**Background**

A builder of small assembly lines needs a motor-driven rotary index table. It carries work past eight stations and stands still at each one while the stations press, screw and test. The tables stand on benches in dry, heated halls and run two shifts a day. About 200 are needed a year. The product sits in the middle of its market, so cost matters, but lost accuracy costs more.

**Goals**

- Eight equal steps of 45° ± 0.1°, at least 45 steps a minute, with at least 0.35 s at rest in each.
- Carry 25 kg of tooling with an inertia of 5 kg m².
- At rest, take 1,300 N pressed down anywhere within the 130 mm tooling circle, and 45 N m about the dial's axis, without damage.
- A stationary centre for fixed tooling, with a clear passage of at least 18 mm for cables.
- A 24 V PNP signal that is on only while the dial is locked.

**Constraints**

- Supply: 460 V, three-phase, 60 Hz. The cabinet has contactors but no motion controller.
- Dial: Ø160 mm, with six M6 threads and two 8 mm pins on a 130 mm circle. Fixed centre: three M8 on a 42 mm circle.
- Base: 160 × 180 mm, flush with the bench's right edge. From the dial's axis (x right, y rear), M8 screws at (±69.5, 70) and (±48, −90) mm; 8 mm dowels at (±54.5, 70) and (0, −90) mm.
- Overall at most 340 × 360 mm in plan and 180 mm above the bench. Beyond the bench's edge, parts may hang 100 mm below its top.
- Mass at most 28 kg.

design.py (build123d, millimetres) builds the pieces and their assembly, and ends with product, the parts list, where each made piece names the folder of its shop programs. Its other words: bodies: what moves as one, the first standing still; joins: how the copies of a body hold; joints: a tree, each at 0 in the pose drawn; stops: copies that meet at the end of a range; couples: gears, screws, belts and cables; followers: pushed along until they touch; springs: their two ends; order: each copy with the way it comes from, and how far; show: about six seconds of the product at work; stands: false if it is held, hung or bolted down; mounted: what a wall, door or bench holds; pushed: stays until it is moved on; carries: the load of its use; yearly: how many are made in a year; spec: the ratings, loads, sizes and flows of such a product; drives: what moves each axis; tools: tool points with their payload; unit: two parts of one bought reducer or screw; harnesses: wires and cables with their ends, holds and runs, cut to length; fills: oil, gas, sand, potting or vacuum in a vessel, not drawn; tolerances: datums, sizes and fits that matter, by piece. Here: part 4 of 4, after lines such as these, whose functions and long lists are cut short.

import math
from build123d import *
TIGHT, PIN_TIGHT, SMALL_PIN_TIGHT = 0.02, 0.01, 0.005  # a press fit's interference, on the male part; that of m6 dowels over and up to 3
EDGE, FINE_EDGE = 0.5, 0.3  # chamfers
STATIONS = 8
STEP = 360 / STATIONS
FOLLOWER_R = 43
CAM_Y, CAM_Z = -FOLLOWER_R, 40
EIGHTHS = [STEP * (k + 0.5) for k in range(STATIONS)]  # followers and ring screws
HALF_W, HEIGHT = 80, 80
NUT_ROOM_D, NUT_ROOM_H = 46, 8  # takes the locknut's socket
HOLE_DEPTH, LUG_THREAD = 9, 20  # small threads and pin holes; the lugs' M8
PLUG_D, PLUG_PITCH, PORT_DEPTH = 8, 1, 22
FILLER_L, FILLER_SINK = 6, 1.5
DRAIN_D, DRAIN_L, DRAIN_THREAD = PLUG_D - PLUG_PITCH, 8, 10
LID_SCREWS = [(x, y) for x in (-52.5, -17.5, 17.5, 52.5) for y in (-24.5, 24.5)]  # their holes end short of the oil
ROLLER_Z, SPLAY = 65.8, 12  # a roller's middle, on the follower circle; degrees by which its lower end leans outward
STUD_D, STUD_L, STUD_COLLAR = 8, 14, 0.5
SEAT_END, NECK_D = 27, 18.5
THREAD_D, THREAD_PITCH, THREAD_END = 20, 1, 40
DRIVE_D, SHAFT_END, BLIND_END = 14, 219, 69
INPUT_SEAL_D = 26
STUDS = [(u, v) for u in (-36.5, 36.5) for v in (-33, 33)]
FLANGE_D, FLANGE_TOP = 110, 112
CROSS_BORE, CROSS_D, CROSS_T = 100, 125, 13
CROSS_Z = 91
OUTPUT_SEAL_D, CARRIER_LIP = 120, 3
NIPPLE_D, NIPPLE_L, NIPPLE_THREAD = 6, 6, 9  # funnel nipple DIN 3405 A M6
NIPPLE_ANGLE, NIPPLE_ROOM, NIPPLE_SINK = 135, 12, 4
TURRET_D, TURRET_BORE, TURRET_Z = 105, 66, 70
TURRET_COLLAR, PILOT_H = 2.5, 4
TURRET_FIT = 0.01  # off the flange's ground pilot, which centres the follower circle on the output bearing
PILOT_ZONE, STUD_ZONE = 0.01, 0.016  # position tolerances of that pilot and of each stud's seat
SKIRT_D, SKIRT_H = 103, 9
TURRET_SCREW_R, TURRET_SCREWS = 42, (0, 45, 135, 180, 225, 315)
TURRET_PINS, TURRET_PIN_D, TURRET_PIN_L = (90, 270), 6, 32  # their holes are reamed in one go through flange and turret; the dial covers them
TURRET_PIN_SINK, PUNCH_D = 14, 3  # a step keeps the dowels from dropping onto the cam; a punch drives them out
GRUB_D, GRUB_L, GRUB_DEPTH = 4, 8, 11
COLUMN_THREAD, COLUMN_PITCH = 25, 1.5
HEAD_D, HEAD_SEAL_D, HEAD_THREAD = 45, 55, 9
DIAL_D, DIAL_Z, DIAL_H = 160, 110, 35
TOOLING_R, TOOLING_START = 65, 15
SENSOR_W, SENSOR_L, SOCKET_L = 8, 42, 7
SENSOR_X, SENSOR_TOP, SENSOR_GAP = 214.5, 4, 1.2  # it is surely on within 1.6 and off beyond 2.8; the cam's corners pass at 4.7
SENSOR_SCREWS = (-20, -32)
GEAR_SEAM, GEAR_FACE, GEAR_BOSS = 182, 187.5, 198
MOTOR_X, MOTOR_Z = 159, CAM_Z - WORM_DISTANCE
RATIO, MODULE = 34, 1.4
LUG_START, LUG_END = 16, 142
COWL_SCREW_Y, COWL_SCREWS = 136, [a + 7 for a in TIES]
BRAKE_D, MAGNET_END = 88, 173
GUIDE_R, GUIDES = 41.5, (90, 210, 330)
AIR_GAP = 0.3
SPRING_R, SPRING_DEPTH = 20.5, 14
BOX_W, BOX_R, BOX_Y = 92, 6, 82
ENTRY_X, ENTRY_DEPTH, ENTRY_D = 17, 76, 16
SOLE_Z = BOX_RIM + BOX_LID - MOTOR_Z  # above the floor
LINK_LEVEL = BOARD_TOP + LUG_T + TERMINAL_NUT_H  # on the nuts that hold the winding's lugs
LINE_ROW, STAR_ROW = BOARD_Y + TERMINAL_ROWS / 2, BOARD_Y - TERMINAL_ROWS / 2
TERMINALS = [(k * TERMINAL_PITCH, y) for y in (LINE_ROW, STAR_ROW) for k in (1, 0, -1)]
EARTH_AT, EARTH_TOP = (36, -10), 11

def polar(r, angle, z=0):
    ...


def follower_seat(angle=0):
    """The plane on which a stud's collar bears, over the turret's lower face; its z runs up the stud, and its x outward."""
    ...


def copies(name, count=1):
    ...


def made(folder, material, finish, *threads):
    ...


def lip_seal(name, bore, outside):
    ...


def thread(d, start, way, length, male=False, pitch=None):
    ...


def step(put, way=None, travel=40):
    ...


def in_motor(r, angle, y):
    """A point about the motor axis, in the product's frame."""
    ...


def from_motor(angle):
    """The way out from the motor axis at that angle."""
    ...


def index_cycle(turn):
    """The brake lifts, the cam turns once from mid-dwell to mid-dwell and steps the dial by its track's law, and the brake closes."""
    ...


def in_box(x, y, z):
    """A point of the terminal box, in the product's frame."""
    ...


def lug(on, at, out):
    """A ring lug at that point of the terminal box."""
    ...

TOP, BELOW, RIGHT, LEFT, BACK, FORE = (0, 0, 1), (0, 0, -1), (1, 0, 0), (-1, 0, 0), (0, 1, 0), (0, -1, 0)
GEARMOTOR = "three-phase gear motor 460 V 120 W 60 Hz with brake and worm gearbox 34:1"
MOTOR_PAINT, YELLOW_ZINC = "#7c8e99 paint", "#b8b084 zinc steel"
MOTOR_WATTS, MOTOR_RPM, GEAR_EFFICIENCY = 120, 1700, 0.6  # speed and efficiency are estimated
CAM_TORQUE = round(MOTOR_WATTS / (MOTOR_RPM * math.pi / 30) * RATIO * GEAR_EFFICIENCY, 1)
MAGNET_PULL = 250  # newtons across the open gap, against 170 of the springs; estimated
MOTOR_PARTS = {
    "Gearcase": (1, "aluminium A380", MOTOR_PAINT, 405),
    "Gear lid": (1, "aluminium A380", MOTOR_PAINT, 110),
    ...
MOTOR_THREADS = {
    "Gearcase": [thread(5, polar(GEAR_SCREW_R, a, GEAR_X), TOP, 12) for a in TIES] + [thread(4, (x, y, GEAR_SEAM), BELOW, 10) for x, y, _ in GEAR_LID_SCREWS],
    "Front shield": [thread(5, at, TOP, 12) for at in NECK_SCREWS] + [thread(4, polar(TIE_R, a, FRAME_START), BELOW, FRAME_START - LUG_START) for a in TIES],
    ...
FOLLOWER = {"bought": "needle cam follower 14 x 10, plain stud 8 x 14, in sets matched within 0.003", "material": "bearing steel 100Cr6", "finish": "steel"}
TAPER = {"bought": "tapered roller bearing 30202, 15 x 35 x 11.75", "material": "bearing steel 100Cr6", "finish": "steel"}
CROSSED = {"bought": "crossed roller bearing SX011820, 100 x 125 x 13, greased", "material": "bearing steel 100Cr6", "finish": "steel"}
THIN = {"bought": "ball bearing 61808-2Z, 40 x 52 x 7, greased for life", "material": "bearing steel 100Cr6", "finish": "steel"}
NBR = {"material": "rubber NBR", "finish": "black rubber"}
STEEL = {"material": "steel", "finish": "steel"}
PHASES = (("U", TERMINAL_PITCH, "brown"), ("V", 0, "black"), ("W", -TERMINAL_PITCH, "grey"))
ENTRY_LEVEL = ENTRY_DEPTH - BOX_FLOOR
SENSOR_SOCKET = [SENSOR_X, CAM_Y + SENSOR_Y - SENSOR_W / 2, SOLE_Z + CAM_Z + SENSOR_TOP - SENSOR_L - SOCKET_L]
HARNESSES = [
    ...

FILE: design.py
    {
        "name": "Supply",
        "after": "Star link-1",
        "ends": {
            "cabinet": {"by": "open", "at": in_box(ENTRY_X, 115, ENTRY_LEVEL), "out": FORE},
            "jacket": {"by": "strip", "at": in_box(ENTRY_X, 30, ENTRY_LEVEL), "along": FORE},
            **{net: lug("Terminal board-1", (x, LINE_ROW, LINK_LEVEL), BACK) for net, x, _ in PHASES},
            "PE": lug("Earth screw-1", (*EARTH_AT, EARTH_TOP), BACK),
        },
        "holds": {"gland": {"by": "Cable gland-1", "at": in_box(ENTRY_X, BOX_W / 2 + 12, ENTRY_LEVEL), "along": FORE}},
        "runs": [["cabinet", 57, "gland", 28, "jacket"], ["jacket", 25, "U"], ["jacket", 32, "V"], ["jacket", 46, "W"], ["jacket", 42, "PE"]],
        "cables": [{
            "kind": "4x0.75 cable", "d": 6.4, "from": "cabinet", "to": "jacket",
            "cores": [*[[net, net, net, colour, 0.5] for net, _, colour in PHASES], ["PE", "PE", "PE", "green-yellow", 0]],
        }],
        "wires": [*[[net, f"jacket.{net}", f"{net}.1", f"0.75 mm2 {colour}", 0.5] for net, _, colour in PHASES], ["PE", "jacket.PE", "PE.1", "0.75 mm2 green-yellow"]],
    },
    {
        "name": "Sensor lead",
        "after": "Sensor screw-2",
        "ends": {
            "sensor": {"on": "Sensor-1", "by": "M8 3", "at": SENSOR_SOCKET, "out": BELOW, "exit": BACK},
            "controller": {"by": "open", "at": [GEAR_BOSS, LUG_START, SOLE_Z - 45], "out": FORE},
        },
        "runs": [["sensor", 90, "controller"]],
        "cables": [{
            "kind": "3x0.14 cable", "d": 3.2, "from": "sensor", "to": "controller",
            "cores": [["+24V", "1", "1", "brown", 0.02], ["0V", "3", "3", "blue", 0.02], ["DWELL", "4", "4", "black", 0.01]],
        }],
    },
]

product = {
    "name": "Eight-station cam index table with gear brakemotor",
    "yearly": 200,
    "pieces": {
        "Housing": made("housing", "cast iron GJL-300", "#9a9686 paint", *[thread(5, (HALF_W, CAM_Y + u, CAM_Z + v), LEFT, HOLE_DEPTH) for u, v in STUDS]),
        "Housing cover": made("housing_cover", "mild steel S235", "blackened steel"),
        "Cover gasket": made("cover_gasket", "rubber NBR", "black rubber"),
        "Front plate": made("front_plate", "aluminium 6061-T6", "aluminium"),
        "Rating plate": made("rating_plate", "aluminium 5052-H32", "aluminium"),
        "Column": made("column", "steel C45", "steel", thread(COLUMN_THREAD, (0, 0, EDGE), TOP, NUT_ROOM_H, True, COLUMN_PITCH)),
        "Column flange": made("column_flange", "steel C45", "steel"),
        "Centre cap": made("centre_cap", "aluminium 6061-T6", "#c3c4ac anodised aluminium"),
        "Cam shaft": made("cam_shaft", "alloy steel 42CrMo4", "steel", *[thread(THREAD_D, (0, 0, s * THREAD_END), (0, 0, -s), THREAD_END - SEAT_END - 2, True, THREAD_PITCH) for s in (1, -1)]),
        "Barrel cam": made("barrel_cam", "case-hardening steel 16MnCr5", "steel"),
        "Eccentric cover": made("eccentric_cover", "steel C45", "blackened steel"),
        "Drive cover": made("drive_cover", "steel C45", "blackened steel"),
        "Blind cover": made("blind_cover", "steel C45", "blackened steel"),
        "Seal carrier": made("seal_carrier", "steel C45", "steel"),
        "Turret": made("turret", "alloy steel 42CrMo4", "steel"),
        "Output flange": made("output_flange", "steel C45", "steel"),
        "Bearing ring": made("bearing_ring", "steel C45", "#5e574e blackened steel"),
        "Dial": made("dial", "aluminium 6061-T6", "aluminium"),
        "Adapter": made("adapter", "steel C45", "blackened steel"),
        "Switching cam": made("switching_cam", "steel C45", "blackened steel"),
        "Sensor bracket": made("sensor_bracket", "mild steel S235", YELLOW_ZINC),
        "Flag guard": made("flag_guard", "aluminium 6061-T6", "aluminium"),
        "Housing cover screw": {"bought": "ISO10642 M4x8"},
        "Front plate screw": {"bought": "ISO10642 M6x20", "finish": "zinc steel"},
        "Eccentric cover screw": {"bought": "ISO4762 M4x12"},
        "Column flange screw": {"bought": "ISO4762 M4x16"},
        "Blind cover screw": {"bought": "ISO10642 M5x16"},
        "Cap screw": {"bought": "ISO4762 M5x50", "finish": "zinc steel"},
        "Ring screw": {"bought": "ISO4762 M5x30"},
        "Turret screw": {"bought": "ISO4762 M6x25"},
        "Dial screw": {"bought": "ISO4762 M5x16"},
        "Adapter screw": {"bought": "ISO4762 M5x16"},
        "Guard screw": {"bought": "ISO4762 M4x40"},
        "Terminal lid screw": {"bought": "ISO4762 M4x12", "finish": "zinc steel"},
        "Gear lid screw": {"bought": "ISO10642 M4x12", "finish": "zinc steel"},
        "Neck screw": {"bought": "ISO4762 M5x12", "finish": "zinc steel"},
        "Tie bolt": {"bought": "socket-head tie bolt M4 x 120", "material": "steel", "finish": MOTOR_PAINT, "threads": [thread(4, (0, 0, -100), BELOW, 20, male=True)]},
        "Cowl screw": {"bought": "ISO4017 M4x8", "finish": MOTOR_PAINT},
        "Cowl washer": {"bought": "ISO7089 M4", "finish": MOTOR_PAINT},
        "Earth lock washer": {"bought": "serrated lock washer DIN 6798 A 4.3", "material": "spring steel", "finish": "zinc steel"},
        "Bracket screw": {"bought": "ISO7045 M4x8", "finish": "zinc steel"},
        "Bracket washer": {"bought": "ISO7089 M4", "finish": "zinc steel"},
        "Earth screw": {"bought": "ISO7045 M4x8", "finish": "brass"},
        "Sensor screw": {"bought": "ISO7045 M3x8", "finish": "zinc steel"},
        "Set screw": {"bought": "ISO4026 M5x8"},
        "Adapter stud": {"bought": "ROD M5x40", "finish": "blackened steel"},
        "Adapter washer": {"bought": "ISO7089 M5", "finish": YELLOW_ZINC},
        "Adapter nut": {"bought": "ISO4032 M5", "finish": YELLOW_ZINC},
        "Winding nut": {"bought": "ISO4032 M4", "finish": "brass"},
        "Terminal nut": {"bought": "ISO4032 M4", "finish": "brass"},
        "Cover pin": {"bought": "ISO2338 3x16"},
        "Column pin": {"bought": "ISO2338 4x12"},
        "Dial pin": {"bought": "ISO2338 5x16"},
        "Turret pin": {"bought": f"ISO2338 {TURRET_PIN_D}x{TURRET_PIN_L}"},
        "Tooling pin": {"bought": "pull dowel ISO 8735 8 m6 x 32", **STEEL},
        "Drive rivet": {"bought": "round-head grooved pin ISO 8746 2 x 5", **STEEL},
        "Grub screw": {"bought": "cone-point set screw DIN 914 M4 x 8", **STEEL, "threads": [thread(GRUB_D, (0, 0, 0), BELOW, GRUB_L - 1.5, male=True)]},
        "Cam key": {"bought": "parallel key DIN 6885 A 6 x 6 x 40", **STEEL},
        "Drive key": {"bought": "parallel key DIN 6885 A 5 x 5 x 40", **STEEL},
        "Tab washer": {"bought": "tab washer MB4", **STEEL},
        "Shim": {"bought": "bearing shim 28 x 35 x 0.5", **STEEL},
        "Cam locknut": {"bought": "slotted locknut KM4, M20 x 1", **STEEL, "threads": [thread(THREAD_D, (0, 0, 0), TOP, 6, pitch=1)]},
        "Column nut": {"bought": "slotted locknut KM5, M25 x 1.5", **STEEL, "threads": [thread(COLUMN_THREAD, (0, 0, 0), TOP, 7, pitch=1.5)]},
        "Filler plug": {"bought": "oil plug M8 x 1 with sealing ring", "material": "steel", "finish": "copper", "threads": [thread(PLUG_D, (0, 0, 0), BELOW, FILLER_L, True, PLUG_PITCH)]},
        "Drain plug": {"bought": "socket pipe plug DIN 906 M8 x 1", **STEEL, "threads": [thread(PLUG_D, (0, 0, 0), BELOW, DRAIN_L, True, PLUG_PITCH)]},
        "Grease nipple": {"bought": "funnel grease nipple DIN 3405 A M6", "material": "steel", "finish": "zinc steel", "threads": [thread(NIPPLE_D, (0, 0, 0), BELOW, NIPPLE_L, male=True)]},
        "Sight glass": {"bought": "push-in oil level window 16", "material": "PA6", "finish": "clear"},
        "Sight glass O-ring": {"bought": "ORING 13.5x1.5", **NBR},
        "Column O-ring": {"bought": "ORING 23.5x1.5", **NBR},
        "Cover O-ring": {"bought": "ORING 42x2", **NBR},
        "Carrier O-ring": {"bought": "ORING 127x1.5", **NBR},  # a little stretched in its groove
        "Sealing cap": {"bought": "rubber-covered end cap 26 x 7", **NBR},
        "Wiper": {"bought": "wiper lip profile 3 x 2, sold by the metre, closed to a ring of 116", **NBR},
        **lip_seal("Input seal", DRIVE_D, INPUT_SEAL_D),
        **lip_seal("Column seal", HEAD_D, HEAD_SEAL_D),
        **lip_seal("Output seal", TURRET_D, OUTPUT_SEAL_D),
        "Follower stud": FOLLOWER,
        "Follower roller": FOLLOWER,
        "Taper bearing cone": TAPER,
        "Taper bearing cup": TAPER,
        "Output bearing inner": CROSSED,
        "Output bearing outer": CROSSED,
        "Column bearing inner": THIN,
        "Column bearing outer": THIN,
        "Sensor": {
            "bought": "inductive sensor 8 x 8 x 49, side face, range 2 mm, 24 V PNP, M8 connector", "material": "zinc", "finish": "#c9c078 plastic", "grams": 10,
            "threads": [thread(3, (0, SENSOR_W / 2, z - SENSOR_TOP), FORE, SENSOR_W - 1) for z in SENSOR_SCREWS],
        },
        "Cable gland": {"bought": "GLAND M16", "finish": "light grey plastic"},
        "Entry plug": {"bought": "blanking plug M16 x 1.5", "material": "PA6", "finish": "light grey plastic", "threads": [thread(ENTRY_D, (0, 0, 0), BELOW, 6, True, 1.5)]},
        "Fan cowl": {"bought": GEARMOTOR, "material": "steel DC01", "finish": MOTOR_PAINT, "grams": 290},
        "Star link": {"bought": GEARMOTOR, "material": "brass", "finish": "brass", "grams": 1.5},
        "Terminal lid": {"bought": GEARMOTOR, "material": "aluminium A380", "finish": MOTOR_PAINT, "grams": 60},
        **{
            name: {"bought": GEARMOTOR, "material": material, "finish": finish, "grams": grams, "threads": MOTOR_THREADS.get(name, [])}
            for name, (_, material, finish, grams) in MOTOR_PARTS.items()
        },
    },
    "bodies": {
        "frame": ["Housing-1"],
        "cam shaft": [
            "Cam shaft-1", "Barrel cam-1", "Cam key-1", "Drive key-1", *copies("Tab washer", 2), *copies("Cam locknut", 2), *copies("Taper bearing cone", 2),
            "Hollow shaft-1", "Worm wheel-1", *copies("Wheel bearing inner", 2), "Switching cam-1", "Set screw-1",
        ],
        "dial": [
            "Turret-1", *copies("Follower stud", STATIONS), *copies("Grub screw", STATIONS),
            *copies("Turret screw", 6), *copies("Turret pin", 2), "Output bearing inner-1", "Output flange-1", "Column bearing outer-1",
            "Column seal-1", "Column seal garter-1", "Dial-1", *copies("Dial screw", 6), *copies("Dial pin", 2), *copies("Tooling pin", 2),
        ],
        "rotor": [
            "Rotor shaft-1", "Rotor core-1", "Rotor cage-1", "Rotor circlip-1", "Worm bearing inner-1", "Front bearing inner-1", "Rear bearing inner-1",
            "Fan-1", "Rotor key-1", "Hub spring-1", "Gap washer-1", "Gap nut-1",
        ],
        "armature": ["Brake armature-1", "Brake lining-1"],
        **{f"roller {k + 1}": [f"Follower roller-{k + 1}"] for k in range(STATIONS)},
    },
    # Thread locker holds the column nut, the adapter's screws and nuts, and every screw on turret, dial and switching cam.
    "joins": [
        *[[name, "Housing-1", "press"] for name in copies("Drive rivet", 4) + copies("Cover pin", 2) + ["Column pin-1", "Sight glass-1"]],
        *[[name, "Cam shaft-1", "press"] for name in copies("Taper bearing cone", 2)],
        ["Input seal-1", "Eccentric cover-1", "press"],
        ["Sealing cap-1", "Eccentric cover-2", "press"],
        ["Output seal-1", "Seal carrier-1", "press"],
        *[[name, "Turret-1", "press"] for name in copies("Follower stud", STATIONS) + copies("Turret pin", 2)],
        *[[name, "Output flange-1", "press"] for name in ["Output bearing inner-1", "Column seal-1", *copies("Dial pin", 2)]],
        *[[name, "Dial-1", "press"] for name in copies("Tooling pin", 2)],
    ],
    "joints": [
        {"name": "cam", "type": "hinge", "on": "frame", "moves": "cam shaft", "at": [0, CAM_Y, SOLE_Z + CAM_Z], "axis": RIGHT},
        {"name": "dial", "type": "hinge", "on": "frame", "moves": "dial", "at": [0, 0, SOLE_Z + CROSS_Z + CROSS_T / 2], "axis": BELOW},
        {"name": "rotor", "type": "hinge", "on": "frame", "moves": "rotor", "at": [MOTOR_X, 10, SOLE_Z + MOTOR_Z], "axis": BACK},
        {"name": "brake", "type": "slide", "on": "frame", "moves": "armature", "at": in_motor(0, 0, MAGNET_END), "axis": FORE, "range": [0, AIR_GAP]},
        *[
            {
                "name": f"roller {k + 1}", "type": "hinge", "on": "dial", "moves": f"roller {k + 1}",
                "at": polar(FOLLOWER_R, angle, SOLE_Z + ROLLER_Z), "axis": list(follower_seat(angle).z_dir),
            }
            for k, angle in enumerate(EIGHTHS)
        ],
    ],
    "stops": [
        {"joint": "brake", "at": 0, "between": ["Brake lining-1", "Fan-1"]},
        {"joint": "brake", "at": AIR_GAP, "between": ["Brake armature-1", "Brake magnet-1"]},
    ],
    "springs": [
        {"copy": name, "from": ["frame", in_motor(SPRING_R, a, MAGNET_END - SPRING_DEPTH)], "to": ["armature", in_motor(SPRING_R, a, MAGNET_END + AIR_GAP)]}
        for name, a in zip(copies("Brake spring", len(GUIDES)), GUIDES)
    ],
    "couples": [{"follows": "rotor", "drive": "cam", "ratio": -RATIO, "between": ["Rotor shaft-1", "Worm wheel-1"], "unit": True}],
    "followers": [{"joint": "dial", "between": [name, "Barrel cam-1"], "pushed": True} for name in copies("Follower roller", STATIONS)],
    "drives": [
        {"joint": "cam", "by": ["Gearcase-1", "Hollow shaft-1"], "rated": CAM_TORQUE, "peak": round(1.8 * CAM_TORQUE), "speed": 6 * MOTOR_RPM / RATIO, "brake": True},
        {"joint": "brake", "by": ["Brake magnet-1", "Brake armature-1"], "rated": MAGNET_PULL, "peak": MAGNET_PULL, "speed": 10},
    ],
    "tools": [{"on": "Dial-1", "at": polar(TOOLING_R, TOOLING_START, SOLE_Z + DIAL_Z + DIAL_H), "payload_kg": 30}],  # estimated
    "carries": [{"on": ["Dial-1"], "newtons": 1500}],  # a station pressing in dwell, estimated
    "fills": [{"in": "Housing-1", "of": "mineral oil", "litres": 0.15}, {"in": "Gearcase-1", "of": "mineral oil", "litres": 0.03}],
    "tolerances": {
        "Turret": {
            "datums": [
                polar(TURRET_SCREW_R, STEP / 2, CROSS_Z - TURRET_Z), polar(TURRET_BORE / 2, 0, SKIRT_H), polar(TURRET_SCREW_R, TURRET_PINS[0], TURRET_PIN_SINK),
            ],
            "features": [
                {"at": polar(TURRET_BORE / 2, 0, SKIRT_H), "size": "H5"},
                *[{"at": list(follower_seat(a).offset(STUD_L / 2).origin), "d": STUD_D, "size": "H7", "position": STUD_ZONE} for a in EIGHTHS],
            ],
        },
        "Output flange": {
            "datums": [
                polar(TURRET_SCREW_R, STEP / 2, FLANGE_TOP - CROSS_Z), polar((CROSS_BORE + TIGHT) / 2, 0, CROSS_T / 2), polar(TURRET_SCREW_R, TURRET_PINS[0], CROSS_T),
            ],
            "features": [{"at": polar((TURRET_BORE - TURRET_FIT) / 2, 0, -PILOT_H / 2), "size": "h5", "position": PILOT_ZONE}],
        },
        "together": [["Turret", "Output flange"]],  # they stay a pair from the reaming of their dowel holes on
    },
    "stands": False,
    "mounted": ["Housing-1"],
    "order": [
        step("Housing-1"),
        {"put": ["Barrel cam-1"], "path": [[0, 28, 20], [0, 0, 60]]},
        # The first locknut is the cam's shoulder: it is set to a gauge from the bearing's shoulder and tabbed on the bench.
        # The second is torqued with a socket through the open line bore, and tabbed through the open deck.
        {"group": "cam shaft", "steps": [
            step("Cam shaft-1"), step("Cam key-1", BACK),
            step("Tab washer-1", RIGHT, 200), step("Cam locknut-1", RIGHT, 200), step(["Taper bearing cone-1", "Taper bearing cup-1"], RIGHT, 170),
        ]},
        step("@cam shaft", RIGHT, 170),
        {"group": "drive eccentric", "steps": [step("Eccentric cover-1"), step("Cover O-ring-1", LEFT), step("Shim-1", LEFT)]},
        step("@drive eccentric", RIGHT, 170),
        step(copies("Eccentric cover screw", 4), RIGHT),
        step("Tab washer-2", LEFT, 60),
        step("Cam locknut-2", LEFT, 60),
        step(["Taper bearing cone-2", "Taper bearing cup-2"], LEFT),
        {"group": "blind eccentric", "steps": [step("Eccentric cover-2"), step("Cover O-ring-2", RIGHT), step("Shim-2", RIGHT)]},
        step("@blind eccentric", LEFT),
        step(copies("Eccentric cover screw", 8)[4:], LEFT),
        step("Column pin-1", TOP, 80),
        {"group": "column", "steps": [step("Column-1"), step("Column O-ring-1", BELOW)]},
        step("@column", TOP, 100),
        {"group": "carrier", "steps": [step("Seal carrier-1"), step(["Output seal-1", "Output seal garter-1"], BELOW), step("Carrier O-ring-1", BELOW)]},
        step("@carrier", TOP, 60),
        {"group": "turret", "steps": [
            step("Turret-1"),
            *[step([f"Follower stud-{k + 1}", f"Follower roller-{k + 1}"], list(-follower_seat(angle).z_dir)) for k, angle in enumerate(EIGHTHS)],
            *[step(f"Grub screw-{k + 1}", polar(1, angle), 20) for k, angle in enumerate(EIGHTHS)],
        ]},
        {"group": "output", "steps": [
            step("Output flange-1"), step(["Output bearing inner-1", "Output bearing outer-1"], BELOW), step("@turret", BELOW),
            step(copies("Turret screw", 6), BELOW, 50), step(copies("Turret pin", 2), TOP),  # the screws are torqued once the dowels are in
        ]},
        step("@output", TOP, 70),
        {"group": "bearing ring", "steps": [step("Bearing ring-1"), step("Wiper-1", TOP), step("Grease nipple-1", polar(1, NIPPLE_ANGLE), 20)]},
        step("@bearing ring", TOP, 50),
        step(copies("Ring screw", STATIONS), TOP, 50),
        step(["Column bearing inner-1", "Column bearing outer-1"], TOP),
        step("Column flange-1", TOP),
        step(copies("Column flange screw", 3), TOP),
        step("Column nut-1", BELOW),  # the head's bearing has centred the column by now
        step(["Column seal-1", "Column seal garter-1"], TOP),
        # The output has gone in with the cam at its lowest. Shims are moved from cup to cup until the cam is centred under the dial.
        # Both covers are turned up together until the dial has no play at any station, then one step more, and pinned at the same step.
        # The shaft stays level: both pilots are gauged from the sole, alike within 0.03. Wear is taken up in the same way, with gearmotor and side covers off.
        step("Cover pin-1", RIGHT),
        step(["Input seal-1", "Input seal garter-1"], RIGHT, 160),  # on a thin fitting sleeve that covers flat and keyway
        step(["Cover pin-2", "Sealing cap-1"], LEFT),
        step("Blind cover-1", LEFT),
        step(copies("Blind cover screw", 4), LEFT),
        step("Cover gasket-1", BELOW),
        step("Housing cover-1", BELOW),
        step(copies("Housing cover screw", len(LID_SCREWS)), BELOW),
        {"group": "sight glass", "steps": [step("Sight glass-1"), step("Sight glass O-ring-1", RIGHT)]},
        step("@sight glass", LEFT),
        step("Drain plug-1", LEFT),
        step("Filler plug-1", FORE),
        step(copies("Adapter stud", 4), RIGHT),
        step("Drive cover-1", RIGHT, 150),
        step("Drive key-1", BACK),
        {"group": "drive", "steps": [
            step([copy for name, (count, *_) in MOTOR_PARTS.items() for copy in copies(name, count)]),
            step(copies("Gear lid screw", 4), RIGHT), step(copies("Neck screw", 3), FORE, 90), step(copies("Tie bolt", 4), BACK, 135),
            step("Fan cowl-1", BACK, 90), *[step(f"Cowl {name}-{k + 1}", from_motor(a), 12) for name in ("washer", "screw") for k, a in enumerate(COWL_SCREWS)],
            step("Adapter-1", LEFT), step(copies("Adapter screw", 4), LEFT, 70),
        ]},
        step("@drive", RIGHT, 140),
        *[
            {"put": [f"{name}-{k + 1}"], "path": [[10.5, 0, 0], [0, -40 * (u < 0), 2 * v]]}
            for name in ("Adapter washer", "Adapter nut")
            for k, (u, v) in enumerate(STUDS)
        ],
        step("Sensor bracket-1", RIGHT),
        step(copies("Bracket washer", 2), RIGHT),
        step(copies("Bracket screw", 2), RIGHT),
        step("Switching cam-1", RIGHT),
        step("Set screw-1", BACK),
        step("Sensor-1", FORE),
        step(copies("Sensor screw", 2), BACK),
        step("Flag guard-1", RIGHT),  # once the sensor's gap is set
        step(copies("Guard screw", 2), RIGHT, 50),
        step(["Cable gland-1", "Entry plug-1"], BACK),
        step(copies("Winding nut", len(TERMINALS)), BELOW),
        step("Star link-1", BELOW),
        step("Earth lock washer-1", BELOW),
        step(copies("Terminal nut", len(TERMINALS)) + ["Earth screw-1"], BELOW),
        step("Terminal lid-1", BELOW),
        step(copies("Terminal lid screw", 4), BELOW),
        step(copies("Dial pin", 2), TOP),
        step("Dial-1", TOP),
        step(copies("Dial screw", 6), TOP, 50),
        step(copies("Tooling pin", 2), TOP),
        step("Centre cap-1", TOP, 50),
        step(copies("Cap screw", 3), TOP, 70),
        step("Front plate-1", FORE),
        step(copies("Front plate screw", 2), BELOW),
        step("Rating plate-1", BACK),
        step(copies("Drive rivet", 4), BACK),
    ],
    "harnesses": HARNESSES,
    "show": [move for turn in range(STATIONS // 2) for move in index_cycle(turn)],
    "spec": {
        "grams": 25100,
        "size": [315, 326, 250],
        "mates": [["Dial-1", "PCD 130"], ["Centre cap-1", "PCD 42"], ["Cam shaft-1", "keyed shaft 14"], ["Barrel cam-1", "keyed hub 22"]],
        "loads": [{"joint": "dial", "newton_metres": 52}],
        "work": [{"drive": "cam", "by": "motor", "out": "dial", "travel": STEP, "newtons": 42000, "rated": 1000 * CAM_TORQUE}],
        "volts": 460,
        "watts": MOTOR_WATTS,
    },
}
